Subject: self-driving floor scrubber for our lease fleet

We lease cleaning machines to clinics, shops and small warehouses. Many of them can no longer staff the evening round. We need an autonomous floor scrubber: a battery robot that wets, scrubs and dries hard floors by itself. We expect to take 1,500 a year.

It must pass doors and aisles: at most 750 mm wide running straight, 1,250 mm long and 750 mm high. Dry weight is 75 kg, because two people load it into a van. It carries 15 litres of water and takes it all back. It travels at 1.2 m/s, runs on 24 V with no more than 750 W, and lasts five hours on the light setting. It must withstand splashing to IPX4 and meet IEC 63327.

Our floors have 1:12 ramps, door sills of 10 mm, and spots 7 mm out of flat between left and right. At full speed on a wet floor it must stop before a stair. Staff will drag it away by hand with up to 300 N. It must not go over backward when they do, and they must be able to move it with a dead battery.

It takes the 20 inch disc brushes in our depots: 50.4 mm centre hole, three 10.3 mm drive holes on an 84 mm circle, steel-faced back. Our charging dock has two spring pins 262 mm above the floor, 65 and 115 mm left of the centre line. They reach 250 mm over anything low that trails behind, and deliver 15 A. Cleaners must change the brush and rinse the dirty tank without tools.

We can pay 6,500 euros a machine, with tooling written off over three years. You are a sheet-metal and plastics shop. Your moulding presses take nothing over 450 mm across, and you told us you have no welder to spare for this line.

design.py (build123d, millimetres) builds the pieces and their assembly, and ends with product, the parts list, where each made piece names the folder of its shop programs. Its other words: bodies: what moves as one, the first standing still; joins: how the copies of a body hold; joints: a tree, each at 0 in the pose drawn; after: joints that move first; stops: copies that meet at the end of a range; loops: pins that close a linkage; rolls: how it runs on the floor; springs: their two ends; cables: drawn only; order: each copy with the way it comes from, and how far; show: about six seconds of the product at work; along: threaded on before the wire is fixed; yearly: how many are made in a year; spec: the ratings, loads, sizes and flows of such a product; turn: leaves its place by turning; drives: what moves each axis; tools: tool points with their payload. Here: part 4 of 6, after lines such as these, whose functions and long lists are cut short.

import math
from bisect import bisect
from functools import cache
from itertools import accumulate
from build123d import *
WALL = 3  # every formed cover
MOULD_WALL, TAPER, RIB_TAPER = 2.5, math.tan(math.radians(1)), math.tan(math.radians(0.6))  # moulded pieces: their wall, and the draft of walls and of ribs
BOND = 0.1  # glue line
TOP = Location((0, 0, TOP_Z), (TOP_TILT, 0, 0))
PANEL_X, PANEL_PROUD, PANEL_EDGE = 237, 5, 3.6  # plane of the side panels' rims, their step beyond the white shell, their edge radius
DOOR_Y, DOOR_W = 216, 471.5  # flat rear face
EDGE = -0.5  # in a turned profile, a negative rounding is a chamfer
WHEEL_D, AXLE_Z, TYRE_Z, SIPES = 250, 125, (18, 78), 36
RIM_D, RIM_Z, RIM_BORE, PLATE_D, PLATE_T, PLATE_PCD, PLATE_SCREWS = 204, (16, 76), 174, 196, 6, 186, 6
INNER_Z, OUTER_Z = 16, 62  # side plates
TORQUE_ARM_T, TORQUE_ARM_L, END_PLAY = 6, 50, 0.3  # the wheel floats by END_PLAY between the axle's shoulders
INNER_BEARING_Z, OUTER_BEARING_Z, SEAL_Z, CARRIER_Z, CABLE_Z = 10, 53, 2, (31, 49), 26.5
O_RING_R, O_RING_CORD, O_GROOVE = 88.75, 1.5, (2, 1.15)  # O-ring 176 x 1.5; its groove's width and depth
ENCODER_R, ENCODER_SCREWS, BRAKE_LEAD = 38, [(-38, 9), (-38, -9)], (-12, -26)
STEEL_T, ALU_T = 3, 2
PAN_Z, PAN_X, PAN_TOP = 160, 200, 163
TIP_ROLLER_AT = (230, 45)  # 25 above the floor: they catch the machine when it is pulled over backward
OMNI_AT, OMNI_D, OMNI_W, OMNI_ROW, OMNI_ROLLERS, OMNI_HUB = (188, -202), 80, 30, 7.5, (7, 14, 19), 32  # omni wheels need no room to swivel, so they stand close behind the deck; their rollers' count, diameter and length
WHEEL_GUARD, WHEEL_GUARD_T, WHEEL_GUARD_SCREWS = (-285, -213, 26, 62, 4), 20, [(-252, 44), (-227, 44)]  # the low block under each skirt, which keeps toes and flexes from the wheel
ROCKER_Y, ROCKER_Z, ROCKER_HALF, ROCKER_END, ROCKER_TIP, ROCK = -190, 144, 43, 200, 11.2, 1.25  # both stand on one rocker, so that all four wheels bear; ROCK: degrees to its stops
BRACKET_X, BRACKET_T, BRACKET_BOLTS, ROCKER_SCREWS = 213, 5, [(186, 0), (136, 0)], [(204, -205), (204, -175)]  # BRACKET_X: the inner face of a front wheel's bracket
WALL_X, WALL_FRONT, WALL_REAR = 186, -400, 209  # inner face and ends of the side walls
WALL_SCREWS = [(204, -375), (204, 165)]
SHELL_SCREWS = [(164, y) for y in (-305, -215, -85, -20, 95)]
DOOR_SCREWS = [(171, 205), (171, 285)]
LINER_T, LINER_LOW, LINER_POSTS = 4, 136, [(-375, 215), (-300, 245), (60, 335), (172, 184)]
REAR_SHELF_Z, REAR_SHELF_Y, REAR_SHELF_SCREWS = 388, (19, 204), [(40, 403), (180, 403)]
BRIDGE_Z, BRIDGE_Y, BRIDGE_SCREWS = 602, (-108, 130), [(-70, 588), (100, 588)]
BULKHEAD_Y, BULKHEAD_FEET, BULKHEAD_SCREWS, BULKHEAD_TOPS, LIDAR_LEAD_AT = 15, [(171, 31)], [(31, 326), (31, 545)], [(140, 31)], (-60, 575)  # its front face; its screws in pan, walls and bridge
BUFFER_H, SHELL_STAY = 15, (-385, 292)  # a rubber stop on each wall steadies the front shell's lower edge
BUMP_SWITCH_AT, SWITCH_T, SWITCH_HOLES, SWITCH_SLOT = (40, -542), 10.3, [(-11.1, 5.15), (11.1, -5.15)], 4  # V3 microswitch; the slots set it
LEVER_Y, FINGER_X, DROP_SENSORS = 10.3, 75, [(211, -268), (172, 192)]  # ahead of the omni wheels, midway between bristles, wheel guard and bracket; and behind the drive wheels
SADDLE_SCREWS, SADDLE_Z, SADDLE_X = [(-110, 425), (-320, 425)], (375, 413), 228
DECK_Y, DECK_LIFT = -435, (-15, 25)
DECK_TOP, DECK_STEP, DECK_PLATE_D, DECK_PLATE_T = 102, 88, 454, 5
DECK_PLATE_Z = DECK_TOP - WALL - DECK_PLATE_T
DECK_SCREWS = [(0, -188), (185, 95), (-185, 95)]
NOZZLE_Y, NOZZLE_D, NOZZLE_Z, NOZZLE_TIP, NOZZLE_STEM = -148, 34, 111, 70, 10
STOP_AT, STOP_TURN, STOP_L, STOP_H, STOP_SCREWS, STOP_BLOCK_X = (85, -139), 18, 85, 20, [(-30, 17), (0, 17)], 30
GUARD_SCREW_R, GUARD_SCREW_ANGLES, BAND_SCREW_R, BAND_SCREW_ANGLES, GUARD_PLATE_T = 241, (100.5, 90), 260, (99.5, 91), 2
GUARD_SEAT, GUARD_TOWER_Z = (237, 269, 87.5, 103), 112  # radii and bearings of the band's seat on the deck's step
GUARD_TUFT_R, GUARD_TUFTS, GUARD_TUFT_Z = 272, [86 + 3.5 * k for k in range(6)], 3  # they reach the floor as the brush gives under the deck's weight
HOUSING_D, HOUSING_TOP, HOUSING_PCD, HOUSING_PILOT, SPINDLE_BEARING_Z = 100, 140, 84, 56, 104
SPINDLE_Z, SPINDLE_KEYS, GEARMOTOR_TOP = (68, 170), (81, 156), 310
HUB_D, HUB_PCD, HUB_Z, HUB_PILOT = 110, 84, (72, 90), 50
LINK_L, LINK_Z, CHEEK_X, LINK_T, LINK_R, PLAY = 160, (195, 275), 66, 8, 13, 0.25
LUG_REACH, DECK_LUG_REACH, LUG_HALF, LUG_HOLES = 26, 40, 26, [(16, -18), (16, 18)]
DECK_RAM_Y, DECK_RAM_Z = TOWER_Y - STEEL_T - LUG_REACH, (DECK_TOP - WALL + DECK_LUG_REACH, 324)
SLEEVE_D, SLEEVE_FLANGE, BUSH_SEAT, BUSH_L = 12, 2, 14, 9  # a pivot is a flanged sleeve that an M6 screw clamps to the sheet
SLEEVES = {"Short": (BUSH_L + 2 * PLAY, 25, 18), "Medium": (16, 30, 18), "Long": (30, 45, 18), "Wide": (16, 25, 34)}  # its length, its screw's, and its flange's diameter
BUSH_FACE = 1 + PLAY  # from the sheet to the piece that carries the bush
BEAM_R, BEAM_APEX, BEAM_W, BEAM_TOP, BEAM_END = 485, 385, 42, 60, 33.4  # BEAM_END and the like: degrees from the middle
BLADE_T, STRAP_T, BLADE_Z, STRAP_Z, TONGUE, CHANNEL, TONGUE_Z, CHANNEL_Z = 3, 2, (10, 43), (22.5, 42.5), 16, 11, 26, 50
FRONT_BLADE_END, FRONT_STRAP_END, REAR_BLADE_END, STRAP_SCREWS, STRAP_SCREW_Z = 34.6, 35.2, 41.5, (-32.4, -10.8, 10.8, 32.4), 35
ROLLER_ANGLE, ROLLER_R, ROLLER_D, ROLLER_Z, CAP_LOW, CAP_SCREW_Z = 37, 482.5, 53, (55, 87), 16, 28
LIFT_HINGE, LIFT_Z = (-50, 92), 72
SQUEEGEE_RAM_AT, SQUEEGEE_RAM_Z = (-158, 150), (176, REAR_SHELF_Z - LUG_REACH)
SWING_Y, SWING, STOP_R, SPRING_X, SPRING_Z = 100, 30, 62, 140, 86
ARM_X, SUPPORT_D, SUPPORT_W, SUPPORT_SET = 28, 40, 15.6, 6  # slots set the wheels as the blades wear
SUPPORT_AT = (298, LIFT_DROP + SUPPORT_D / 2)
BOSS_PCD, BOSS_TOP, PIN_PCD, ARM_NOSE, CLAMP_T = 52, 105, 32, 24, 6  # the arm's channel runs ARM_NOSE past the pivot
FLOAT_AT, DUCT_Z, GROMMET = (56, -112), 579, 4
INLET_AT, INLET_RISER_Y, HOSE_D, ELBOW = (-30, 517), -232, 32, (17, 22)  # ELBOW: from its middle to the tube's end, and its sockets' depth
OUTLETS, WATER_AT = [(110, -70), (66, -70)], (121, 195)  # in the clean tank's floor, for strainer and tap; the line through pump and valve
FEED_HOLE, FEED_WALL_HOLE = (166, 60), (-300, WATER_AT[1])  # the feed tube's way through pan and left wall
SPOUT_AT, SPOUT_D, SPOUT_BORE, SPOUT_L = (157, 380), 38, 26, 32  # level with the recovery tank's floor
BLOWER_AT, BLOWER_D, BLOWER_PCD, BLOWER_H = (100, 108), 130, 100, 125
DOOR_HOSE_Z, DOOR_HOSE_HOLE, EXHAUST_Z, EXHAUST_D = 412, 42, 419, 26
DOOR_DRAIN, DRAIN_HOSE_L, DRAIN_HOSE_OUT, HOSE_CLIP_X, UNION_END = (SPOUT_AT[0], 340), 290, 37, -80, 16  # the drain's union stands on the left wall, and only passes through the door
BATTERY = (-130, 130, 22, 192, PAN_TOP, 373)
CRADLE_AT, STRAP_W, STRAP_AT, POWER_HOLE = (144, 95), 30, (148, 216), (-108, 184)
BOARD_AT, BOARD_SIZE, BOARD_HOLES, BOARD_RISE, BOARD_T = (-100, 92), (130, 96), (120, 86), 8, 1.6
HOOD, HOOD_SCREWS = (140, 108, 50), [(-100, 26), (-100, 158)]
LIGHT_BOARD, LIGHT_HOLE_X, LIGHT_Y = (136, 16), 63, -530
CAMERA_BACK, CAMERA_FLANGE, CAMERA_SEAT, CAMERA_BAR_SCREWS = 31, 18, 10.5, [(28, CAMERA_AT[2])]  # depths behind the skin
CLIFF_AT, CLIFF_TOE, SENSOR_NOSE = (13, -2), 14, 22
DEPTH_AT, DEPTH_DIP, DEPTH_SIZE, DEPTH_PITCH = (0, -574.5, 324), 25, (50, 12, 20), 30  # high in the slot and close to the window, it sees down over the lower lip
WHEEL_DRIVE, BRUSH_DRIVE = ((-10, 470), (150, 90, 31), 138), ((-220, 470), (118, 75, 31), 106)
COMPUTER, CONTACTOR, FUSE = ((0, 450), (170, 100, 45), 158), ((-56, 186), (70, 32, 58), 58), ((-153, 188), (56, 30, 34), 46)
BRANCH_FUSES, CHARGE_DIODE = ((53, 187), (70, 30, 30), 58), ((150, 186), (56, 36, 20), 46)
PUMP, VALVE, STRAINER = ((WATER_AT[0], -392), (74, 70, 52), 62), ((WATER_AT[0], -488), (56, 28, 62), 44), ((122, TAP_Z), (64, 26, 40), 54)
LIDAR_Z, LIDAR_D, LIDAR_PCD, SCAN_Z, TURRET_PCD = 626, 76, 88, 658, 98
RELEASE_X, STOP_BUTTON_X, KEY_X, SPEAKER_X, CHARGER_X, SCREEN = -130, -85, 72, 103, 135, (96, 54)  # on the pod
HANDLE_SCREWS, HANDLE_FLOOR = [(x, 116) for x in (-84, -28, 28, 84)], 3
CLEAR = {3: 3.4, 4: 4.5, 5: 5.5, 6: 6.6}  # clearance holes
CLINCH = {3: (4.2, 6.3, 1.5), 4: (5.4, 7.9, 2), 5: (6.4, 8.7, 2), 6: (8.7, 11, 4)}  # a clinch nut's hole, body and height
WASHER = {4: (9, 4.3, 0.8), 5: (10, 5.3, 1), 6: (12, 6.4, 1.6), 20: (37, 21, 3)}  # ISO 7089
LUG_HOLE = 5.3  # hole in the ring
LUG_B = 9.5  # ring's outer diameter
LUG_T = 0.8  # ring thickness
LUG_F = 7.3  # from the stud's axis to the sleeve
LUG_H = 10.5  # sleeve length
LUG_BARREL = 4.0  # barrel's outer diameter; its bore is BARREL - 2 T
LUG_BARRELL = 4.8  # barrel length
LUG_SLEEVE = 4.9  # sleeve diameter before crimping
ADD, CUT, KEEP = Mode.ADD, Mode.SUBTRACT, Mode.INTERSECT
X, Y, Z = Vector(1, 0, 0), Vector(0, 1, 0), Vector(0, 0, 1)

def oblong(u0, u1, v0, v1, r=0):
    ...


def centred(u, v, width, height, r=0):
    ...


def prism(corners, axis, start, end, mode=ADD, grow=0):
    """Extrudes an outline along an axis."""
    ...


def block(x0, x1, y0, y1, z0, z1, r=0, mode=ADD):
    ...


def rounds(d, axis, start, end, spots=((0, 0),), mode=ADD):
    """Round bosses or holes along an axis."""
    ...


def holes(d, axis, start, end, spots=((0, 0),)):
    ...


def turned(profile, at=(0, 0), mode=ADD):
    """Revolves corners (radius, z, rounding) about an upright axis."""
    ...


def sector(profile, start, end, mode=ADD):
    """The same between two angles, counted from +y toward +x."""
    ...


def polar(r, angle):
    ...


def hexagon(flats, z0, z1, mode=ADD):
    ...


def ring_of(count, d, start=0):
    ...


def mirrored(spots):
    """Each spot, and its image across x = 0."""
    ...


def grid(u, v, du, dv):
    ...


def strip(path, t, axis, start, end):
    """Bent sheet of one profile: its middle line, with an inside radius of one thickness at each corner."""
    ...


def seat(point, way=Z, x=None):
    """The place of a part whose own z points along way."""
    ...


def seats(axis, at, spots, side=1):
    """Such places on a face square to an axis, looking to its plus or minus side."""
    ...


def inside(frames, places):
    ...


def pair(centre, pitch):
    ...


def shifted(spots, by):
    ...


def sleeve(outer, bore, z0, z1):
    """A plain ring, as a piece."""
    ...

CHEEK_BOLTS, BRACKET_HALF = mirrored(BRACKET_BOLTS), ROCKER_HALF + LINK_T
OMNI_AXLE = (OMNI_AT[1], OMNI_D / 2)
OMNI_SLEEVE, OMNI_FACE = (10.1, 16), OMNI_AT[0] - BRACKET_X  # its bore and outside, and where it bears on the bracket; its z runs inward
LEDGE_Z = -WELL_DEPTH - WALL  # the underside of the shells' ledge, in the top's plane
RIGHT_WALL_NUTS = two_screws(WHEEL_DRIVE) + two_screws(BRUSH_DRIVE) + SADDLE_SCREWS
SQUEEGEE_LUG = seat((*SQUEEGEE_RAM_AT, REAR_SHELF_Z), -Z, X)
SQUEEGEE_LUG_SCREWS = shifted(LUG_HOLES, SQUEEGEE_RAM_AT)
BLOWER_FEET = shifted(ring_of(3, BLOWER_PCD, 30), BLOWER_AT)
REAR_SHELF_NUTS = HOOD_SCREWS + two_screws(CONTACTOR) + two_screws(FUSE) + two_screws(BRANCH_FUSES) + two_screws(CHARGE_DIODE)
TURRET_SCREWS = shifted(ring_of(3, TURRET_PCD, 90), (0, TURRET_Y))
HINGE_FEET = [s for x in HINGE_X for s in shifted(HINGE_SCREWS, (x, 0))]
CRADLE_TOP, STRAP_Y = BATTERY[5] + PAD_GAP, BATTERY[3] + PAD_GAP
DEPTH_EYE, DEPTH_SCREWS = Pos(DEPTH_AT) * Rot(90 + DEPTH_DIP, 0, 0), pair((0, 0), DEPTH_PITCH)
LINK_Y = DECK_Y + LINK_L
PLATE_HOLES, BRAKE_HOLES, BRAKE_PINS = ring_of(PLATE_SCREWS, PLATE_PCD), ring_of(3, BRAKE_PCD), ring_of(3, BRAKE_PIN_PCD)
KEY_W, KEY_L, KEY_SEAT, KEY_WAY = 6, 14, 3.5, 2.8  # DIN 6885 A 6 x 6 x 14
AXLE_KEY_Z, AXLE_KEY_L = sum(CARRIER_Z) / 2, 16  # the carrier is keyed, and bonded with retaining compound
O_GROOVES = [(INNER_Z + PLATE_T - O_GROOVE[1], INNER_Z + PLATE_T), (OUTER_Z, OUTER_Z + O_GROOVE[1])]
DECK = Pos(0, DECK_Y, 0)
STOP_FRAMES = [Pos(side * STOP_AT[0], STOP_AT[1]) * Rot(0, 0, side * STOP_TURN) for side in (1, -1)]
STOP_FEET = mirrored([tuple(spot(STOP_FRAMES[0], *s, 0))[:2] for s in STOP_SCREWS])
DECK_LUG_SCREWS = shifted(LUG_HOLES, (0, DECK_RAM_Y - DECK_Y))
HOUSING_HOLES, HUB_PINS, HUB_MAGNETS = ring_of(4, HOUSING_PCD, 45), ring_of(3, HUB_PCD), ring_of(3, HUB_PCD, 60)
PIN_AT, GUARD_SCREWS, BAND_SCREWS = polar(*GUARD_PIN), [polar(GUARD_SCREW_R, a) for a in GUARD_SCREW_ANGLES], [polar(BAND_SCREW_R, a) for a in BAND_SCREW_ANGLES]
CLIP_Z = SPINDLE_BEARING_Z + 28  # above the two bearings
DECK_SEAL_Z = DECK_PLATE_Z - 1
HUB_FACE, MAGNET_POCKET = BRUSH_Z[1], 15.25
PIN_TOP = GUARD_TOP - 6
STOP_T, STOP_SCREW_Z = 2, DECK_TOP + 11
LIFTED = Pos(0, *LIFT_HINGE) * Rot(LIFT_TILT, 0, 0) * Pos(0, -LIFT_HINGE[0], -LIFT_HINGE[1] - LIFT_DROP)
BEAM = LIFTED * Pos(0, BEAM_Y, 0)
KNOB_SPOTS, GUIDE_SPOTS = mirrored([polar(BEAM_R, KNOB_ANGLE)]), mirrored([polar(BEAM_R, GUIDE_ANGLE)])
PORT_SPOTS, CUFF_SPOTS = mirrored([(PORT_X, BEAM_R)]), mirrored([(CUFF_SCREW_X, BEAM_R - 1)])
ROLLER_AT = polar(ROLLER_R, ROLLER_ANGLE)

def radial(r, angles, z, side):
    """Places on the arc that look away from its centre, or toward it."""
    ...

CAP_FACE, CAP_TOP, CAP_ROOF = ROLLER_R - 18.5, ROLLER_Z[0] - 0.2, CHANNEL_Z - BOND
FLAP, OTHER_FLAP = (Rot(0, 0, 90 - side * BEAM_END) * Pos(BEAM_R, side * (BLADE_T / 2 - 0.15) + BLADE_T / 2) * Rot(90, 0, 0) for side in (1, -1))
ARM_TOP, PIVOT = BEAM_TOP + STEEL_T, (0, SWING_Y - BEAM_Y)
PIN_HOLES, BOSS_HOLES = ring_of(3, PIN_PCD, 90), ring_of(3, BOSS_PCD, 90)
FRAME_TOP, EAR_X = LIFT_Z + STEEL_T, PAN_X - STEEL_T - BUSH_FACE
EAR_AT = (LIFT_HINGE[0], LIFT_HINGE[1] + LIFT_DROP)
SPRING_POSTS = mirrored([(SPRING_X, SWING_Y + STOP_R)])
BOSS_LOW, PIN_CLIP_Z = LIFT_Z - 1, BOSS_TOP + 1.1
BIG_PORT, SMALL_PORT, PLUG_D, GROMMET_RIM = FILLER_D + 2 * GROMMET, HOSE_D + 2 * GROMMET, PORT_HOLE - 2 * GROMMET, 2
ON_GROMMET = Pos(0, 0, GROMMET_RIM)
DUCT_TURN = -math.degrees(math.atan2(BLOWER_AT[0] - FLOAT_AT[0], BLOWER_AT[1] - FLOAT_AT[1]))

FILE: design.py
BLOWER_Z = REAR_SHELF_Z + ALU_T + BUFFER_H
BLOWER_INLET = Vector(polar(42, 180 - DUCT_TURN))


def make_blower():
    r, rise = BLOWER_D / 2, DUCT_Z - BLOWER_Z
    with BuildPart() as blower:
        turned([(0, 0), (r, 0, 4), (r, BLOWER_H, 10), (18, BLOWER_H + 6), (18, rise + HOSE_D / 2, 6), (0, rise + HOSE_D / 2)])
        add(Solid.make_cylinder(HOSE_D / 2, BLOWER_INLET.length, Plane((0, 0, rise), z_dir=BLOWER_INLET)))
        rounds(EXHAUST_D, "y", 0, DOOR_Y + 2 - BLOWER_AT[1], [(0, EXHAUST_Z - BLOWER_Z)])  # the damp air leaves through the door
        holes(EXHAUST_D - 3, "y", r, DOOR_Y, [(0, EXHAUST_Z - BLOWER_Z)])
        holes(4, "z", 0, 12, ring_of(3, BLOWER_PCD, 30))
    return blower.part


JACKET_T, JACKET_GAP, JACKET_Z = 8, 4, (32, BLOWER_H - 10)


def make_blower_jacket():
    with BuildPart() as jacket:
        sector(oblong(BLOWER_D / 2, BLOWER_D / 2 + JACKET_T, *JACKET_Z), JACKET_GAP, 360 - JACKET_GAP)
    return jacket.part


def footed(unit, foot_t=3, r=4):
    """A bought unit's foot with its two holes, and its body."""
    _, (length, width, height), pitch = unit
    prism(centred(0, 0, length, min(width, 60), r), "z", 0, foot_t)
    prism(centred(0, 0, pitch - 12, width, r), "z", 0, height)
    holes(CLEAR[4], "z", 0, foot_t, pair((0, 0), pitch))


WATER_Z = WATER_AT[1] - PAN_TOP


def in_line(unit, r):
    """A pump or valve, with a barb for 6 mm tube at each end."""
    reach = unit[1][1] / 2 + 12
    with BuildPart() as body:
        footed(unit, r=r)
        rounds(6.5, "y", -reach, reach, [(0, WATER_Z)])
        holes(4, "y", -reach, reach, [(0, WATER_Z)])
    return body.part


def make_pump():
    return in_line(PUMP, 10)


def make_water_valve():
    return in_line(VALVE, 4)


def port_plug(bore):
    """The stem of a fitting that pushes into a tank's grommet."""
    turned([(bore / 2, -12), (PLUG_D / 2, -12, -1), (PLUG_D / 2, 0), (11, 0), (11, 4), (bore / 2, 4)])


def make_strainer():
    out, (outlet, inlet) = STRAINER[1][2], pair((0, 0), 22)
    with BuildPart() as strainer:
        footed(STRAINER)
        rounds(32, "y", -40, -13, [(0, out - 17)])  # bowl
        rounds(16, "z", out, out + 5)
        block(-15, 15, -3, 3, out + 5, out + 13, 2)  # the cock's wing
        for d, bore, at in ((13, 10, inlet), (6.5, 4, outlet)):
            rounds(d, "z", -22, 0, [at])
            holes(bore, "z", -22, 20, [at])
        holes(6, "x", inlet[0], outlet[0], [(0, 16)])
    return strainer.part


def make_level_switch():
    with BuildPart() as switch:
        port_plug(0)
        rounds(14, "z", -48, -12)
    return switch.part


def make_level_sensor():
    with BuildPart() as sensor:
        port_plug(0)
        rounds(20, "z", 4, 24)
    return sensor.part


def make_tank_elbow():
    with BuildPart() as elbow:
        port_plug(11)
        rounds(18, "z", 4, 30)
        for d, mode in ((13, ADD), (10, CUT)):
            rounds(d, "x", 0, 26, [(0, 21)], mode)
        holes(11, "z", 0, 26)
    return elbow.part


def make_drain_valve():
    with BuildPart() as valve:
        turned([(5, -30), (6.5, -30), (6.5, -14), (10, -14), (10, 0), (14, 0), (14, 26, 3), (8, 26), (8, 34), (5, 34)])
        block(-3, 3, 13, 22, 2, 26, 1)
    return valve.part


DRAIN_UNION = seat((DOOR_DRAIN[0], DOOR_Y - WALL, DOOR_DRAIN[1]), Y, -X)


def make_drain_union():
    r, bore = SPOUT_D / 2, SPOUT_BORE / 2 + 1
    with BuildPart() as union:
        turned([(bore, -30), (r, -30, -1), (r, -14), (20, -14), (20, 0), (25, 0), (25, 4), (20, 4), (20, UNION_END), (bore, UNION_END)])
    return union.part


def make_drain_hose():
    """It lies capped in a clip on the door, and pulls out to three times its length to reach a floor drain or a bucket."""
    r, out, end = SPOUT_D / 2, DRAIN_HOSE_OUT + WALL, DRAIN_HOSE_L
    with BuildPart() as hose:
        turned([(0, UNION_END), (20, UNION_END), (20, 6), (24.5, 6), (24.5, UNION_END + 3, -1), (r + 2, UNION_END + 3), (r + 2, out + r + 3, 8), (0, out + r + 3)])
        rounds(SPOUT_D, "x", 0, end, [(0, out)])
        rounds(SPOUT_D + 8, "x", end - 25, end + 4, [(0, out)])  # screw cap
        holes(SPOUT_BORE + 2, "z", UNION_END, out + r - 3)
        holes(SPOUT_BORE, "x", 0, end, [(0, out)])
    return hose.part


def make_hose_clip():
    r, out = SPOUT_D / 2, DRAIN_HOSE_OUT
    with BuildPart() as clip:
        rounds(SPOUT_D + 3, "x", -8, 8, [(0, out)])
        block(-8, 8, -9, 9, 0, out - r + 3)
        holes(SPOUT_D, "x", -8, 8, [(0, out)])
        block(-8, 8, -r - 2, r + 2, out + 9, out + r + 2, mode=CUT)
        holes(CLEAR[5], "z", 0, 4)
        holes(10.5, "z", 4, out)
    return clip.part


# ================================================================ electrics
PLUG_AT = Vector(POWER_HOLE[0], 130, BATTERY[5] - 22)  # the face of the battery's socket, in its lowered corner


def plug_nose(mode):
    """With a key, so that it goes in one way only."""
    x, y, z = PLUG_AT
    prism([(x - 15, z - 5), (x + 15, z - 5), (x + 15, z + 1), (x + 11, z + 5), (x - 15, z + 5)], "y", y - 12, y, mode)


def make_battery():
    with BuildPart() as battery:
        block(*BATTERY)
        fillet(battery.edges(), 5)
        block(BATTERY[0], -60, PLUG_AT.Y, BATTERY[3], PLUG_AT.Z - 14, BATTERY[5], mode=CUT)
        plug_nose(CUT)
    return battery.part


def make_battery_plug():
    with BuildPart() as plug:
        prism(centred(PLUG_AT.X, PLUG_AT.Z, 36, 16, 2), "y", PLUG_AT.Y, PLUG_AT.Y + 32)
        plug_nose(ADD)
    return plug.part


SOCKET_PITCH = 22


def sockets(unit):
    """Where the sockets lie along a unit's edge."""
    count = unit[2] // (SOCKET_PITCH + 1)
    return [SOCKET_PITCH * (k - (count - 1) / 2) for k in range(count)]


def make_unit(unit, fins=0):
    """A contactor, diode or fuse box; a drive or computer has cooling fins, and sockets along one edge."""
    _, (_, width, height), pitch = unit
    with BuildPart() as case:
        footed(unit)
        if fins:
            with Locations((0, 0, height)), GridLocations((pitch - 24) / fins, 0, fins, 1):
                Box(4, width, 10, mode=CUT)
            with Locations(*((x, -width / 2, 14) for x in sockets(unit))):
                Box(15, 10, 12)
    return case.part


def make_controller_board():
    with BuildPart() as board:
        prism(centred(0, 0, *BOARD_SIZE, 3), "z", 0, BOARD_T)
        holes(3.2, "z", 0, BOARD_T, grid(0, 0, *BOARD_HOLES))
    return board.part


def make_light_board():
    with BuildPart() as board:
        prism(centred(0, 0, *LIGHT_BOARD, 2), "z", 0, BOARD_T)
        holes(3.2, "z", 0, BOARD_T, pair((0, 0), 2 * LIGHT_HOLE_X))
    return board.part


HOOD_T = 1.5


def make_board_hood():
    """It keeps drips off the controller; the cables leave under its edges."""
    leg, foot, low, top = HOOD[1] / 2 - HOOD_T / 2, HOOD[1] / 2 + 19, HOOD_T / 2, HOOD[2] - HOOD_T / 2
    with BuildPart() as hood:
        strip([(-foot, low), (-leg, low), (-leg, top), (leg, top), (leg, low), (foot, low)], HOOD_T, "x", -HOOD[0] / 2, HOOD[0] / 2)
        holes(CLEAR[4], "z", 0, HOOD_T, shifted(HOOD_SCREWS, (-BOARD_AT[0], -BOARD_AT[1])))
        for x0, x1 in ((-HOOD[0], -24), (24, HOOD[0])):
            block(x0, x1, -HOOD[1], HOOD[1], 0, HOOD[2] - 10, mode=CUT)
    return hood.part


LIDAR_FEET = ring_of(3, LIDAR_PCD, 30)


def make_lidar_base():
    with BuildPart() as base:
        turned([(0, LIDAR_Z), (LIDAR_D / 2, LIDAR_Z), (LIDAR_D / 2, SCAN_Z - 12, 2), (5, SCAN_Z - 12), (5, SCAN_Z), (0, SCAN_Z)])
        rounds(14, "z", LIDAR_Z, LIDAR_Z + 3, ring_of(3, LIDAR_PCD - 4, 30))
        holes(CLEAR[3], "z", LIDAR_Z, LIDAR_Z + 3, LIDAR_FEET)
    return base.part


def make_lidar_head():
    with BuildPart() as head:
        turned([(5.05, SCAN_Z - 11.5), (33, SCAN_Z - 11.5), (33, SCAN_Z + 11.5, 3), (0, SCAN_Z + 11.5), (0, SCAN_Z + 0.1), (5.05, SCAN_Z + 0.1)])
        holes(12, "y", -40, -28, pair((0, SCAN_Z), 22))
    return head.part


def make_camera():
    with BuildPart() as camera:
        prism(centred(0, 0, 28, 24, 2), "z", -CAMERA_BACK, -CAMERA_FLANGE - 2)
        turned([(0, -CAMERA_FLANGE - 2), (21, -CAMERA_FLANGE - 2), (21, -CAMERA_FLANGE), (12, -CAMERA_FLANGE), (12, -6, 1), (9, -6), (8.5, -7.5), (7, -7.5), (3, -5.6, 8), (0, -5.6)])
        holes(3, "z", -CAMERA_BACK, 7 - CAMERA_BACK, pair((0, 0), 20))
    return camera.part


def make_camera_seal():
    """A foam ring, drawn free: only it touches the visor."""
    return sleeve(42, 30, -CAMERA_FLANGE, 1.5 - CAMERA_SEAT)


def make_depth_sensor():
    width, height, deep = DEPTH_SIZE
    with BuildPart() as sensor:
        prism(centred(0, 0, width, height, 5), "z", -deep, 0)
        holes(8, "z", -1, 0, pair((0, 0), 24))
        holes(3, "z", -deep, 8 - deep, DEPTH_SCREWS)
    return sensor.part


def make_drop_sensor():
    with BuildPart() as sensor:
        rounds(12, "z", -SENSOR_NOSE, 30)
        hexagon(17, 0, 4)
    return sensor.part


def make_bumper_switch():
    with BuildPart() as switch:
        prism(centred(0, 0, 27.8, 15.9, 1), "z", 0, SWITCH_T)
        prism([(-13, 7), (-10, 7), (-10, LEVER_Y - 0.5), (38.5, LEVER_Y - 0.5), (38.5, LEVER_Y), (-13, LEVER_Y)], "z", 3, SWITCH_T - 3)  # the lever, held in
        for tab in (oblong(-9.25, -8.75, -16, -7), oblong(13, 22, 4.25, 4.75), oblong(13, 22, -1.75, -1.25)):
            prism(tab, "z", 2.75, SWITCH_T - 2.75)
        holes(3.1, "z", 0, SWITCH_T, SWITCH_HOLES)
    return switch.part


def panel_device():
    """The barrel of a 22 mm panel device, with its contact block."""
    turned([(0, -47), (10, -47), (10, -14), (11, -14), (11, 0), (14.75, 0), (14.75, 11, 1.5), (0, 11)])


def make_stop_button():
    with BuildPart() as button:
        panel_device()
        turned([(0, 11), (9, 11), (9, 20), (20, 20), (20, 37, 8), (0, 39)])
    return button.part


def make_key_switch():
    with BuildPart() as switch:
        panel_device()
        prism(centred(0, 22, 20, 24, 6), "x", -1.2, 1.2)
    return switch.part


def make_release_button():
    with BuildPart() as button:
        panel_device()
        rounds(22, "z", 11, 13)
    return button.part


def make_charging_socket():
    with BuildPart() as socket:
        panel_device()
        turned([(0, 11), (13, 11), (13, 16, 2), (0, 16)])  # its splash cap
    return socket.part


def make_display():
    with BuildPart() as display:
        prism(centred(0, 0, *SCREEN, 2), "z", -WALL - BOND, 0, grow=-0.4)
        prism(centred(0, 0, *SCREEN, 2), "z", -WALL - 12, -WALL - BOND, grow=4)
    return display.part


def make_speaker():
    with BuildPart() as speaker:
        turned([(10, 0), (14, 0), (14, 3), (8, 5), (8, 8), (0, 8), (0, 2), (10, 1)])
    return speaker.part


STUD_L = 18
CHARGING_CONTACT = [(0, -STUD_L), (2.5, -STUD_L, EDGE), (2.5, -2), (1.95, -2), (1.95, 0), (12, 0), (12, 4, -1.5), (0, 4)]
LUG_Y, LUG_L = DOOR_Y - WALL - WASHER[5][2] - 4.7, LUG_F + LUG_H  # a lead's lug lies on the stud's first nut


def make_charging_contact():
    with BuildPart() as contact:
        turned(CHARGING_CONTACT)
    return contact.part


def make_lug_terminal():
    with BuildPart() as terminal:
        with BuildSketch():
            Circle(LUG_B / 2)
            with Locations((LUG_F / 2 - 0.1, 0)):
                Rectangle(LUG_F - 0.2, 0.85 * LUG_BARREL)  # the neck, which runs into the barrel
            Circle(LUG_HOLE / 2, mode=Mode.SUBTRACT)
        extrude(amount=LUG_T)
        with BuildSketch(Plane.YZ.offset(LUG_F - 0.8)):
            with Locations((0, LUG_BARREL / 2)):
                Circle(LUG_BARREL / 2)
                Circle(LUG_BARREL / 2 - LUG_T, mode=Mode.SUBTRACT)
        extrude(amount=LUG_BARRELL)
    return terminal.part

def make_lug_sleeve():
    with BuildPart() as sleeve:
        with BuildSketch(Plane.YZ.offset(LUG_F)):
            with Locations((0, LUG_BARREL / 2)):
                Circle(LUG_SLEEVE / 2)
                Circle(LUG_BARREL / 2 + 0.03, mode=Mode.SUBTRACT)
        extrude(amount=LUG_H)
        fillet(sleeve.edges().filter_by(GeomType.CIRCLE).group_by(Axis.X)[-1].sort_by(SortBy.RADIUS)[-1], 0.2)
    return sleeve.part


# ================================================================ standard parts
BUTTON_HEAD = {3: (5.7, 1.65, 2), 4: (7.6, 2.2, 2.5), 5: (9.5, 2.75, 3), 6: (10.5, 3.3, 4), 10: (17.5, 5.5, 6)}  # ISO 7380: diameter, height, key


def make_button_screw(d, length):
    head, high, key = BUTTON_HEAD[d]
    with BuildPart() as screw:
        turned([(0, -length), (d / 2, -length), (d / 2, 0), (head / 2, 0), (head / 2, high, 0.8 * high), (0, high)])
        hexagon(key, 0.4 * high, high, CUT)
    return screw.part


def make_cap_screw(length):
    with BuildPart() as screw:
        turned([(0, -length), (3, -length), (3, 0), (5, 0), (5, 6, EDGE), (0, 6)])
        hexagon(5, 2.7, 6, CUT)
    return screw.part


def make_tapping_screw(d, length, head, high):
    with BuildPart() as screw:
        turned([(0, -length), (d / 2, -length), (d / 2, 0), (head / 2, 0), (head / 2, high, 0.6 * high), (0, high)])
        for u, v in ((d / 2, d / 8), (d / 8, d / 2)):
            block(-u, u, -v, v, high / 2, high, mode=CUT)
    return screw.part


def make_shoulder_screw(length):
    with BuildPart() as screw:
        turned([(0, -11), (3, -11), (3, -2.6), (2.3, -2.6), (2.3, 0), (3.98, 0), (3.98, length), (6.5, length), (6.5, length + 5.5, EDGE), (0, length + 5.5)])
        hexagon(4, length + 2.2, length + 5.5, CUT)
    return screw.part


def make_nut(d, flats, height):
    with BuildPart() as nut:
        hexagon(flats, 0, height)
        holes(d, "z", 0, height)
    return nut.part


def make_clinch_nut(d):
    hole, body, high = CLINCH[d]
    with BuildPart() as nut:
        turned([(d / 2, -0.9), (hole / 2, -0.9), (hole / 2, 0), (body / 2, 0), (body / 2, high), (d / 2, high)])
    return nut.part


def make_washer(d):
    outer, bore, t = WASHER[d]
    return sleeve(outer, bore, 0, t)


def make_dowel(d, length):
    with BuildPart() as dowel:
        turned([(0, 0), (d / 2, 0, EDGE), (d / 2, length, EDGE), (0, length)])
    return dowel.part


def make_key(length):
    with BuildPart() as key:
        prism(centred(0, 0, length, KEY_W, KEY_W / 2), "z", 0, KEY_W)
    return key.part


CIRCLIPS = {16: (1, 3.7, 2.2, 1.7, 3.4, 15.2, 3.3), 20: (1.2, 4, 2.6, 2, 4, 19, 3.6), 22: (1.2, 4.2, 2.8, 2, 4, 21, 3.6)}  # DIN 471


def make_circlip(shaft):
    t, lug, back, hole, wide, groove, gap = CIRCLIPS[shaft]
    inner, aside_ = groove / 2, gap / 2 + wide / 2
    with BuildPart() as ring:
        with BuildSketch() as flat:
            with Locations((0, 0.2 * back)):
                Circle(inner + 0.8 * back)
            with Locations(*pair((0, -0.6 * inner), 2 * aside_)):
                Rectangle(wide, inner + lug, align=(Align.CENTER, Align.MAX))
            Circle(inner + lug, mode=KEEP)
            Circle(inner, mode=CUT)
            Rectangle(gap, inner + 2 * lug, align=(Align.CENTER, Align.MAX), mode=CUT)
            fillet(flat.vertices(), 0.15 * back)
            with Locations(*pair((0, -math.sqrt((inner + lug - hole) ** 2 - aside_**2)), 2 * aside_)):
                Circle(hole / 2, mode=CUT)
        extrude(amount=t)
    return ring.part


def make_bore_circlip():
    with BuildPart() as clip:
        sector(oblong(20.5, 24.75, 0, 1.75), 12, 348)
    return clip.part


def make_bush(bore, length, flange):
    with BuildPart() as bush:
        turned([(bore / 2 + 0.02, 1 - length), (bore / 2 + 1, 1 - length, EDGE), (bore / 2 + 1, 0), (flange / 2, 0), (flange / 2, 1), (bore / 2 + 0.02, 1)])
    return bush.part


def make_shaft_seal():
    with BuildPart() as seal:
        turned([(20, 0), (20, 7, EDGE), (18.2, 7), (18.2, 1.8), (15, 1.8), (14.8, 6), (13.4, 6), (12.5, 4.8), (13.6, 2), (13.6, 0)])
    return seal.part


def make_outer_ring(outer, race, width):
    """A sealed ball bearing's outer ring, with its seals."""
    with BuildPart() as ring:
        turned([(outer / 2, 0, EDGE), (outer / 2, width, EDGE), (outer / 2 - 3, width), (outer / 2 - 3, width - 0.5), (race / 2 + 0.05, width - 0.5), (race / 2 + 0.05, 0.5), (outer / 2 - 3, 0.5), (outer / 2 - 3, 0)])
    return ring.part


def make_shell_stop():
    """The shell narrows forward, and wedges onto it as it slides home."""
    with BuildPart() as stop:
        turned([(0, -8), (2.5, -8), (2.5, 0), (7.5, 0), (7.5, BUFFER_H, 3), (0, BUFFER_H)])
    return stop.part


def make_buffer():
    with BuildPart() as buffer:
        turned([(0, -10), (2, -10), (2, 0), (7.5, 0), (7.5, BUFFER_H), (2, BUFFER_H), (2, BUFFER_H - 4), (0, BUFFER_H - 4)])
    return buffer.part


def make_disc_spring():
    """DIN 2093 A 12.5, drawn free."""
    with BuildPart() as disc:
        turned([(6.25, 0), (6.25, 0.7), (3.1, 1), (3.1, 0.3)])
    return disc.part


def make_cable_grommet(hole, bore, t):
    r = hole / 2
    with BuildPart() as grommet:
        turned([(bore / 2, 2, 1), (r + 3, 2, 1), (r + 3, 0), (r, 0), (r, -t), (r + 0.8, -t), (r - 0.2, -t - 2), (bore / 2, -t - 2)])
    return grommet.part


def make_edge_guard(window, t):
    """A length of push-on strip round a window in sheet, whose near face is z = 0."""
    with BuildPart() as guard:
        prism(window, "z", 0, 1.5, grow=4)
        prism(window, "z", -t, 0)
        prism(window, "z", -t - 1.5, -t, grow=0.8)
        prism(window, "z", -t - 1.5, 1.5, CUT, grow=-2)
    return guard.part


# ================================================================ putting it together
PLACES, BODIES, JOINS = {}, {"frame": []}, []
HOME, TOP_UP = [Pos()], Plane(TOP).z_dir
HANDS = {"left": 1, "right": -1}


def xyz(point):
    return [round(c, 4) + 0 for c in Vector(point)]


def last(name):
    return f"{name}-{len(PLACES[name])}"


def fit(name, places=HOME, body="frame", way=None, travel=30, **joins):
    """Notes copies of a piece with their body and their joins (press="Axle": to the last axle); gives the steps that put them in, along their own z unless a way is named."""
    steps = {}
    for place in places:
        PLACES.setdefault(name, []).append(place)
        BODIES.setdefault(body, []).append(last(name))
        JOINS.extend([last(name), last(other), kind] for kind, other in joins.items())
        steps.setdefault(tuple(xyz(way or Plane(place).z_dir)), []).append(last(name))
    return [{"put": copies, "from": list(line), "travel": travel} for line, copies in steps.items()]


def screws(size, places, body="frame"):
    return fit(f"Screw {size} with nylon patch", places, body, travel=float(size.split("x")[1]) + 1)


def boss_screws(places, body="frame"):
    return fit("Boss screw", places, body, travel=17)


def clinch(d, places, sheet, body="frame"):
    return fit(f"Clinch nut M{d}", places, body, travel=4, press=sheet)


def washered(size, places):
    """Screws with a washer under the head."""
    d = int(size[1])
    return fit(f"Washer M{d}", places, travel=6) + screws(size, inside(places, [Pos(0, 0, WASHER[d][2])]))


def lock_nuts(d, places, behind, body="frame"):
    """The nuts of screws at places, so far behind them."""
    return fit(f"Lock nut M{d}", inside(places, [seat((0, 0, -behind), -Z)]), body, travel=max(10.8, 1.8 * d))


def pivots(kind, places, body="frame", way=()):
    """Sleeves that stand on a steel sheet, with their screws, and lock nuts behind it."""
    length, screw, _ = SLEEVES[kind]
    through = screws(f"M6x{screw}", inside(places, [Pos(0, 0, length + SLEEVE_FLANGE)]), body)
    return fit(f"{kind} sleeve", places, body, travel=length + 2) + (led(through, *way) if way else through) + lock_nuts(6, places, STEEL_T, body)


def pads(axis, at, spots, side, sheet):
    return fit("Foam pad", seats(axis, at, mirrored(spots), side), travel=12, glue=sheet)


def together(*parts):
    """The parts of one bought unit, in one step."""
    return [{**parts[0][0], "put": [copy for part in parts for copy in part[0]["put"]]}]


def led(steps, *moves):
    """A step whose way in has corners; the moves go from the piece's place outward."""
    return [{"put": steps[0]["put"], "path": [xyz(move) for move in moves]}]


def aside(name, way, travel, *steps):
    """A group that is built on the bench, and then put in."""
    return [{"group": name, "steps": sum(steps, [])}, {"put": ["@" + name], "from": xyz(way), "travel": travel}]


def bearing(size, place, way, shaft, housing, seat_):
    return together(fit(f"Bearing {size} inner ring", [place], shaft, way, 45), fit(f"Bearing {size} outer ring", [place], housing, press=seat_))


def pressed(*pairs):
    JOINS.extend([*copies, "press"] for copies in pairs)
    return []


def wheel_bracket(hand):
    side = HANDS[hand]
    hub = seat((side * OMNI_AT[0], *OMNI_AXLE), -X * side, Y * side)
    bolt = [hub * Pos(0, 0, OMNI_FACE + OMNI_HUB)]
    return aside(
        f"{hand} front wheel", X * side, 90,
        fit(f"{hand.title()} wheel bracket", body="rocker"),
        fit(f"{hand.title()} wheel guard", body="rocker", way=X * side),
        boss_screws(seats("x", side * BRACKET_X, WHEEL_GUARD_SCREWS, -side), "rocker"),
        together(fit("Omni sleeve", [hub], "rocker"), fit("Omni wheel", [hub], f"{hand} omni wheel")),
        screws("M10x50", bolt, "rocker"),
        lock_nuts(10, bolt, OMNI_HUB + BRACKET_T, "rocker"),
    )


def rocker():
    faces = [seat((0, ROCKER_Y + side * ROCKER_HALF, ROCKER_Z), Y * side, -X * side) for side in (1, -1)]
    cheek = lambda k, at: aside(f"cheek {k}", Plane(at).z_dir, 12, fit("Rocker cheek", [at], "rocker"), fit("Link bush", [at * seat((0, 0, 0), -Z)], "rocker", travel=11, press="Rocker cheek"))
    return aside(
        "rocker", -Z, 40,
        fit("Rocker channel"),
        clinch(6, seats("z", PAN_Z - STEEL_T, mirrored(ROCKER_SCREWS), -1), "Rocker channel"),
        *(cheek(k, at) for k, at in enumerate(faces, 1)),
        pivots("Short", inside(faces, [Pos(0, 0, -BUSH_FACE)])),
        *map(wheel_bracket, HANDS),
        screws("M6x12", inside(faces, seats("z", LINK_T + BRACKET_T, CHEEK_BOLTS)), "rocker"),
    )


def tip_roller(hand):
    at = seat((HANDS[hand] * (PAN_X - STEEL_T), *TIP_ROLLER_AT), -X * HANDS[hand])
    return fit("Support wheel", [at * Pos(0, 0, 0.2)], f"{hand} tip roller") + pivots("Medium", [at])


HUBS = {hand: seat((side * PAN_X, 0, AXLE_Z), X * side, Y) for hand, side in HANDS.items()}


def hub_motor(hand):
    """The wheel goes on from the inside, where its bearing guides it before the magnets reach the stator; the brake's screws go in last, each as its hole comes round."""
    hub, wheel, out, grip = HUBS[hand], f"{hand} wheel", X * HANDS[hand], STEEL_T + TORQUE_ARM_T
    on = lambda *places: inside([hub], places or HOME)
    arm_screw = on(seat((TORQUE_ARM_L, 0, -grip), -Z))
    return fit("Torque arm", on(), way=-out) + screws("M6x20", arm_screw) + lock_nuts(6, arm_screw, grip) + aside(
        f"{hand} hub motor", out, 35,
        fit("Axle", on()),
        fit("Axle gland", on(), way=-out, travel=12, press="Axle"),
        fit("Key 6x6x16", on(seat((11 - KEY_SEAT, 0, AXLE_KEY_Z), X, Z)), travel=8),
        aside(
            f"{hand} stator", out, 50,
            fit("Stator carrier", on(), glue="Axle"),
            fit("Motor stator", on(), glue="Stator carrier"),
            together(fit("Brake body", on()), fit("Brake disc", on(), wheel)),
            screws("M4x10", on(*seats("z", CARRIER_Z[0], BRAKE_HOLES, -1))),
            fit("Encoder head", on(), way=-out),
            screws("M3x6", on(*seats("z", CARRIER_Z[0] - 3, ENCODER_SCREWS, -1))),
        ),
        fit("Circlip 22", on(Pos(0, 0, CARRIER_Z[1])), snap="Axle"),
        aside(
            wheel, -out, 115,
            fit("Inner plate", on(), wheel),
            bearing(6005, hub * Pos(0, 0, INNER_BEARING_Z), out, "frame", wheel, "Inner plate"),
            fit("Shaft seal", on(Pos(0, 0, SEAL_Z)), wheel, -out, press="Inner plate"),
            fit("Encoder ring", on(), wheel, glue="Inner plate"),
            fit("O-ring", on(Pos(0, 0, O_GROOVES[0][0] + O_RING_CORD / 2)), wheel, travel=6),
            aside(f"{hand} rim", out, 20, fit("Rim", on(), wheel), fit("Magnet ring", on(), wheel, travel=50, glue="Rim"), fit("Tyre", on(), wheel, travel=65, glue="Rim")),
            screws("M4x16", on(*seats("z", INNER_Z, PLATE_HOLES, -1)), wheel),
        ),
        aside(
            f"{hand} outer side", out, 35,
            fit("Outer plate", on(), wheel),
            bearing(6004, hub * Pos(0, 0, OUTER_BEARING_Z), -out, "frame", wheel, "Outer plate"),
            fit("O-ring", on(seat((0, 0, O_GROOVES[1][1] - O_RING_CORD / 2), -Z)), wheel, travel=12),
        ),
        screws("M4x16", on(*seats("z", OUTER_Z + PLATE_T, PLATE_HOLES)), wheel),
        fit("Brake screw", on(*seats("z", OUTER_Z + PLATE_T, BRAKE_PINS)), wheel, travel=18),
    ) + [step for name, z in (("Washer M20", grip), ("Axle nut with thread lock", grip + WASHER[20][2])) for step in led(fit(name, on(seat((0, 0, -z), -Z))), out * -110, Z * -150)]


def unit(name, sizes, frame):
    """A bought unit and its two screws."""
    return fit(name, [frame], travel=25) + screws("M4x8", inside([frame], seats("z", 3, pair((0, 0), sizes[2]))))


def wall(hand):
    side, name = HANDS[hand], f"{hand.title()} wall"
    handed = lambda spots: [(side * x, v) for x, v in spots]
    steps = fit(name) + clinch(5, inside([TOP], seats("z", LEDGE_Z - ALU_T, handed(SHELL_SCREWS), -1)) + seats("y", WALL_REAR + ALU_T, handed(DOOR_SCREWS), -1), name)
    for level in ("Lower", "Upper"):
        steps += fit(f"{level} edge guard", [seat((side * (WALL_X + ALU_T / 2) + ALU_T / 2, 0, 0), X, Y)], travel=8, snap=name)
    stay = lambda x, way=side: seats("x", side * x, [SHELL_STAY], way)
    steps += fit("Liner post", stay(WALL_X + ALU_T)) + screws("M5x8", stay(WALL_X, -side)) + fit("Shell stop", stay(PANEL_X - LINER_T), travel=10)
    if hand == "left":
        steps += fit("Cable grommet", seats("x", WALL_X + ALU_T, [FEED_WALL_HOLE]), travel=6, snap=name)
        steps += fit("Drain union", [DRAIN_UNION], travel=35) + fit("Panel nut M40", [DRAIN_UNION * seat((0, 0, -ALU_T), -Z, Y)], travel=35)
    else:
        steps += clinch(4, seats("x", -WALL_X, RIGHT_WALL_NUTS), name)
        saddles = [seat((-WALL_X - ALU_T, *at), -X, -Y) for at in SADDLE_SCREWS]
        steps += fit("Cable saddle", saddles) + screws("M4x6", inside(saddles, [Pos(0, 0, HOOD_T)]))
        for drive, sizes in (("Wheel drive", WHEEL_DRIVE), ("Brush drive", BRUSH_DRIVE)):
            steps += unit(drive, sizes, seat((-WALL_X - ALU_T, *sizes[0]), -X, -Y))
    return aside(f"{hand} wall", Z, 120, steps) + screws("M6x10", seats("z", PAN_TOP + ALU_T, handed(WALL_SCREWS))) + screws("M6x12", seats("z", PAN_TOP + ALU_T, handed(ROCKER_SCREWS)))


def shelf_nuts(name, spots):
    return [step for side in (1, -1) for step in clinch(5, seats("x", side * (WALL_X - ALU_T), spots, -side), name)]


def shelf_screws(spots):
    return [step for side in (1, -1) for step in screws("M5x8", seats("x", side * (WALL_X + ALU_T), spots, side))]


def side_panel(hand):
    """Its front screws go in from the front bay, its rear ones from the battery's."""
    side, out = HANDS[hand], X * HANDS[hand]
    front, rear = (seats("x", side * WALL_X, posts, -side) for posts in (LINER_POSTS[:2], LINER_POSTS[2:]))
    return aside(
        f"{hand} side", out, 60,
        fit("Side liner", [seat((side * (PANEL_X - LINER_T / 2) - LINER_T / 2, 0, 0), X, Y)]),
        fit("Liner post", seats("x", side * (WALL_X + ALU_T), LINER_POSTS, side), way=-out),
        screws("M5x12", seats("x", side * PANEL_X, LINER_POSTS, side)),
        *(fit(f"{hand.title()} {cover}", way=out, travel=45, glue="Side liner") for cover in ("skirt", "insert", "arch panel")),
    ) + screws("M5x8", front) + led(screws("M5x8", rear), out * -90, Y * 200)


def actuator(name, x, y, heights, turn):
    """Its case and rod, and the pins through their forks, which bear on both cheeks."""
    low, high = (Pos(x, y, z) * Rot(0, 0, turn) for z in heights)

    def fork_pin(eye, body):
        at = [eye * seat((-8, 0, 0), X)]
        return fit("Shoulder screw 8x16", at, body, travel=28) + fit("Washer M6", [eye * seat((-8, 0, 0), -X)], body, travel=12) + lock_nuts(6, at, WASHER[6][2], body)

    unit_ = together(fit("Actuator case", [high], f"{name} actuator", -Z, 240), fit("Actuator rod", [low], f"{name} actuator rod"))
    return unit_, fork_pin(high, f"{name} actuator"), fork_pin(low, f"{name} actuator rod")


def guard(hand):
    side, name, under = HANDS[hand], f"{hand.title()} guard", DECK_STEP - WALL - GUARD_PLATE_T
    on = lambda z, spots, way=1: inside([DECK], seats("z", z, [(side * x, y) for x, y in spots], way))
    tufts = [DECK * Rot(0, 0, 90 - side * angle) * Pos(GUARD_TUFT_R, 0) for angle in GUARD_TUFTS]
    plate = DECK if side > 0 else DECK * Pos(0, 0, 2 * under + GUARD_PLATE_T) * Rot(0, 180, 0)
    return (
        aside(
            f"{hand} guard", Z, 110,
            fit(name, [DECK], "deck"),
            fit(f"{name} band", [DECK], "deck", -Z),
            boss_screws(on(GUARD_TOWER_Z - MOULD_WALL, BAND_SCREWS, -1), "deck"),
            fit("Guard tuft", tufts, "deck", -Z, 14, glue=f"{name} band"),
        )
        + fit("Guard plate", [plate], "deck", -Z, 45)
        + boss_screws(on(under, GUARD_SCREWS, -1), "deck")
        + fit("Guard pin", on(0, [PIN_AT]), "deck", travel=45)
        + fit("Guard roller", on(0, [PIN_AT]), f"{hand} guard roller", travel=45)
        + fit("Washer M5", on(PIN_TOP, [PIN_AT]), "deck", travel=10)
        + screws("M5x50", on(PIN_TOP + WASHER[5][2], [PIN_AT]), "deck")
        + fit("Lock nut M5", on(under, [PIN_AT], -1), "deck", travel=45)
    )


def deck_stop(hand, frame):
    at = DECK * frame * Pos(HANDS[hand] * STOP_BLOCK_X, 0)
    return aside(
        f"{hand} stop", Z, 20, fit(f"{hand.title()} stop plate", [DECK * frame], "deck"), fit("Stop block", [at], "deck"), fit("Tapping screw", [at * seat((0, 0, STOP_SCREW_Z), -Y)], "deck", travel=11)
    )


def brush_deck():
    on = lambda *places: inside([DECK], places or HOME)
    key = lambda z: fit("Key 6x6x14", on(seat((10 - KEY_SEAT, 0, z), X, Z)), "brush", travel=8)
    return aside(
        "deck", -Z, 200,
        fit("Deck plate", on(), "deck"),
        fit("Deck cover", on(), "deck", travel=60),
        screws("M5x8", on(*seats("z", DECK_TOP, DECK_SCREWS)), "deck"),
        *(deck_stop(hand, frame) for hand, frame in zip(HANDS, STOP_FRAMES)),
        screws("M5x10", on(*seats("z", DECK_TOP + STOP_T, STOP_FEET)), "deck"),
        fit("Feed nozzle", on(Pos(0, NOZZLE_Y)), "deck", glue="Deck cover"),
        *map(guard, HANDS),
        fit("Deck cheek", on(Pos(), Rot(0, 0, 180)), "deck"),
        aside(
            "spindle unit", Z, 240,
            fit("Spindle housing", on(), "deck"),
            fit("Shaft seal", on(seat((0, 0, DECK_SEAL_Z))), "deck", -Z, press="Spindle housing"),
            *(bearing(6204, DECK * Pos(0, 0, z), Z, "brush", "deck", "Spindle housing") for z in (SPINDLE_BEARING_Z, SPINDLE_BEARING_Z + 14)),
            fit("Bore circlip 47", on(Pos(0, 0, CLIP_Z)), "deck"),
            fit("Spindle", on(), "brush", -Z, 85),
            pressed(*((f"Bearing 6204 inner ring-{k}", "Spindle-1") for k in (1, 2))),
            fit("Circlip 20", on(Pos(0, 0, CLIP_Z)), "brush", travel=45, snap="Spindle"),
            key(SPINDLE_KEYS[1]),
        ),
        together(fit("Gearmotor", on(), "deck", travel=170), fit("Gearmotor output", on(), "brush")),
        fit("Cap screw M6x55 with nylon patch", on(*seats("z", DECK_PLATE_Z, HOUSING_HOLES, -1)), "deck", travel=60),
        key(SPINDLE_KEYS[0]),
        aside(
            "hub", -Z, 50,
            fit("Brush hub", on(), "brush"),
            fit("Dowel 10x20", on(*seats("z", HUB_FACE - 8, HUB_PINS)), "brush", press="Brush hub"),
            fit("Magnet", on(*seats("z", HUB_FACE, HUB_MAGNETS)), "brush", -Z, glue="Brush hub"),
        ),
        fit("Circlip 20", on(Pos(0, 0, HUB_Z[0] - 1.2)), "brush", -Z, snap="Spindle"),
        fit("Slotted lug", [Pos(0, DECK_RAM_Y, DECK_TOP - WALL)], "deck"),
        screws("M5x8", on(*seats("z", DECK_TOP - WALL + STEEL_T, DECK_LUG_SCREWS)), "deck"),
    )


LINKS = [(f"{level} {hand} link", side, z) for level, z in zip(("lower", "upper"), LINK_Z) for hand, side in HANDS.items()]


def link(name, side, z):
    """A link with its bushes, on its pin in the tower."""
    face, ends = side * (CHEEK_X + BUSH_FACE), [(DECK_Y, z), (LINK_Y, z)]
    return aside(
        name, X * side, 12, fit("Lift link", [seat((face, DECK_Y, z), X * side, Y)], name), fit("Link bush", seats("x", face, ends, -side), name, travel=11, press="Lift link")
    ) + pivots("Short", seats("x", side * CHEEK_X, ends[1:], side))


LIFT_UP, LIFT_BACK = Plane(LIFTED).z_dir, Plane(LIFTED).y_dir


def squeegee_linkage():
    on, pivot, frame, arm = lambda *places: inside([LIFTED], places), LIFTED * Pos(0, SWING_Y), "lift frame", "squeegee"
    wheel_seats = {hand: LIFTED * seat((side * ARM_X, *SUPPORT_AT), X * side) for hand, side in HANDS.items()}
    return aside(
        "linkage", -Z, 130,
        fit("Lift frame", [LIFTED], frame),
        clinch(5, inside([pivot], seats("z", LIFT_Z, BOSS_HOLES, -1)), "Lift frame", frame),
        fit("Link bush", on(*(seat((side * EAR_X, *EAR_AT), X * side) for side in (1, -1))), frame, travel=11, press="Lift frame"),
        aside("boss", LIFT_UP, 10, fit("Pivot boss", [pivot], frame), fit("Pivot bush", [pivot * Pos(0, 0, BOSS_TOP), pivot * seat((0, 0, BOSS_LOW), -Z)], frame, travel=14, press="Pivot boss")),
        screws("M5x12", inside([pivot], seats("z", FRAME_TOP + 6, BOSS_HOLES)), frame),
        pivots("Medium", on(*seats("z", FRAME_TOP, SPRING_POSTS)), frame),
        aside(
            "arm", -LIFT_UP, 55,
            fit("Follower arm", [BEAM], arm),
            fit("Pivot pin", [pivot], arm),
            fit("Clamp plate", [pivot], arm, -LIFT_UP),
            screws("M5x16", inside([pivot], seats("z", BEAM_TOP - CLAMP_T, PIN_HOLES, -1)), arm),
            *(fit("Support wheel", [at * Pos(0, 0, 0.2)], f"{hand} support wheel") + pivots("Medium", [at], arm) for hand, at in wheel_seats.items()),
        ),
        fit("Circlip 16", [pivot * Pos(0, 0, PIN_CLIP_Z)], arm, snap="Pivot pin"),
        pivots("Long", [pivot * Pos(0, STOP_R, ARM_TOP)], arm),
        led(fit("Centring spring", on(*(seat((side * SLEEVE_D / 2, SWING_Y + STOP_R, SPRING_Z), X * side) for side in (1, -1))), frame, LIFT_UP), LIFT_BACK * -18, LIFT_UP * 40),
    ) + [step for side in (1, -1) for step in pivots("Short", [seat((side * (PAN_X - STEEL_T), *LIFT_HINGE), -X * side)], way=(X * -120 * side, Y * 50, Z * -120))]


def end_cap(hand):
    name, at = f"{hand.title()} end cap", BEAM * Pos(HANDS[hand] * ROLLER_AT[0], ROLLER_AT[1])
    return aside(
        f"{hand} end", -LIFT_UP, 45, fit(name, [BEAM * Rot(0, 0, -HANDS[hand] * ROLLER_ANGLE)], "squeegee", glue="Squeegee beam"), fit("Insert M6", [at * Pos(0, 0, CAP_TOP)], "squeegee", press=name),
        fit("End flap", [BEAM * (FLAP if hand == "left" else OTHER_FLAP)], "squeegee", -LIFT_UP, 12, glue=name),
    ) + fit("End roller", [at], f"{hand} roller") + fit("Shoulder screw 8x16", [at * Pos(0, 0, CAP_TOP)], "squeegee")


def squeegee():
    on, body, face, ends = lambda places: inside([BEAM], places), "squeegee", TONGUE + BLADE_T + STRAP_T, (-ROLLER_ANGLE, ROLLER_ANGLE)
    *built, put = aside(
        "squeegee", LIFT_BACK, 90,
        fit("Squeegee beam", [BEAM], body),
        *map(end_cap, HANDS),
        *(fit(name, [BEAM], body, -LIFT_UP, 40) for name in ("Front blade", "Rear blade", "Front strap", "Rear strap")),
        *(screws("M4x10", on(radial(BEAM_R + side * face, STRAP_SCREWS, STRAP_SCREW_Z, side)), body) for side in (1, -1)),
        screws("M4x45", on(radial(CAP_FACE, ends, CAP_SCREW_Z, -1)), body),
        fit("Nut M4", on(radial(BEAM_R + face, ends, CAP_SCREW_Z, 1)), body),
        fit("Hose cuff", [BEAM], body),
        screws("M5x12", on(seats("z", BEAM_TOP + WALL, CUFF_SPOTS)), body),
        screws("M6x10", on(seats("z", BEAM_TOP, GUIDE_SPOTS)), body),
    )
    return built + led([put], LIFT_UP * -30, LIFT_BACK * 90) + fit("Hand knob", on(seats("z", ARM_TOP, KNOB_SPOTS)), body, travel=14)


BOARD_Z = REAR_SHELF_Z + ALU_T + BOARD_RISE


def rear_shelf():
    face, feet, blower = REAR_SHELF_Z + ALU_T, grid(*BOARD_AT, *BOARD_HOLES), Pos(*BLOWER_AT, BLOWER_Z)
    ram, top_pin, end_pin = actuator("squeegee", *SQUEEGEE_RAM_AT, SQUEEGEE_RAM_Z, 0)
    return aside(
        "rear shelf", -Y, 620,
        fit("Rear shelf"),
        shelf_nuts("Rear shelf", REAR_SHELF_SCREWS),
        clinch(4, seats("z", REAR_SHELF_Z, REAR_SHELF_NUTS, -1), "Rear shelf"),
        clinch(5, seats("z", face, SQUEEGEE_LUG_SCREWS), "Rear shelf"),
        fit("Cable grommet", [Pos(*POWER_HOLE, face)], travel=6, snap="Rear shelf"),
        fit("Board standoff", seats("z", REAR_SHELF_Z, feet), way=-Z, travel=12, press="Rear shelf"),
        fit("Actuator lug", [SQUEEGEE_LUG]),
        screws("M5x8", inside([SQUEEGEE_LUG], seats("z", STEEL_T, LUG_HOLES))),
        ram,
        top_pin,
        fit("Controller board", [Pos(*BOARD_AT, BOARD_Z)]),
        screws("M3x6", seats("z", BOARD_Z + BOARD_T, feet)),
        fit("Board hood", [Pos(*BOARD_AT, face)], travel=45),
        screws("M4x6", seats("z", face + HOOD_T, HOOD_SCREWS)),
        unit("Contactor", CONTACTOR, Pos(*CONTACTOR[0], face)),
        unit("Main fuse", FUSE, Pos(*FUSE[0], face)),
        unit("Branch fuses", BRANCH_FUSES, Pos(*BRANCH_FUSES[0], face)),
        unit("Charge diode", CHARGE_DIODE, Pos(*CHARGE_DIODE[0], face)),
        aside("blower", Z, 30, fit("Blower", [blower]), fit("Blower jacket", [blower], travel=170, glue="Blower"), fit("Rubber buffer", seats("z", BLOWER_Z, BLOWER_FEET, -1), travel=12)),
        washered("M4x6", seats("z", REAR_SHELF_Z, BLOWER_FEET, -1)),
    ) + shelf_screws(REAR_SHELF_SCREWS) + end_pin


def bridge():
    under = BRIDGE_Z - ALU_T
    return aside(
        "bridge", Y, 330, fit("Bridge"), shelf_nuts("Bridge", BRIDGE_SCREWS), clinch(5, seats("z", under, TURRET_SCREWS + HANDLE_SCREWS, -1), "Bridge"), clinch(4, seats("z", under, HINGE_FEET, -1), "Bridge")
    ) + shelf_screws(BRIDGE_SCREWS)

def bulkhead():
    name, feet, tops = "Bulkhead", mirrored(BULKHEAD_FEET), mirrored(BULKHEAD_TOPS)
    return aside(
        "bulkhead", -Y, 450,
        fit(name),
        shelf_nuts(name, BULKHEAD_SCREWS),
        clinch(5, seats("z", PAN_TOP + ALU_T, feet) + seats("z", BRIDGE_Z - 2 * ALU_T, tops, -1), name),
        fit("Cable grommet", seats("y", BULKHEAD_Y + ALU_T, [LIDAR_LEAD_AT]), travel=6, snap=name),
        pads("y", BULKHEAD_Y, [(110, 240), (80, 425)], -1, name),
    ) + shelf_screws(BULKHEAD_SCREWS) + screws("M5x8", seats("z", PAN_Z, feet, -1) + seats("z", BRIDGE_Z, tops))


def battery_cradle():
    name = "Battery cradle"
    return aside(
        "cradle", Z, 60,
        fit(name),
        clinch(5, seats("y", STRAP_Y - ALU_T, mirrored([STRAP_AT]), -1), name),
        pads("z", CRADLE_TOP, [(70, CRADLE_AT[1])], -1, name),
    ) + screws("M6x10", seats("z", PAN_TOP + ALU_T, mirrored([CRADLE_AT])))


def battery():
    return (
        fit("Battery", way=Y, travel=200)
        + aside("strap", Y, 40, fit("Battery strap"), pads("y", STRAP_Y, [(90, STRAP_AT[1])], -1, "Battery strap"))
        + screws("M5x10", seats("y", STRAP_Y + STEEL_T, mirrored([STRAP_AT])))
        + fit("Battery plug", way=Y, travel=100, press="Battery")
    )


def tank_fitting(name, port, vessel):
    return fit("Grommet 16", [port], travel=10, press=vessel) + fit(name, [port * ON_GROMMET], travel=50, press="Grommet 16")
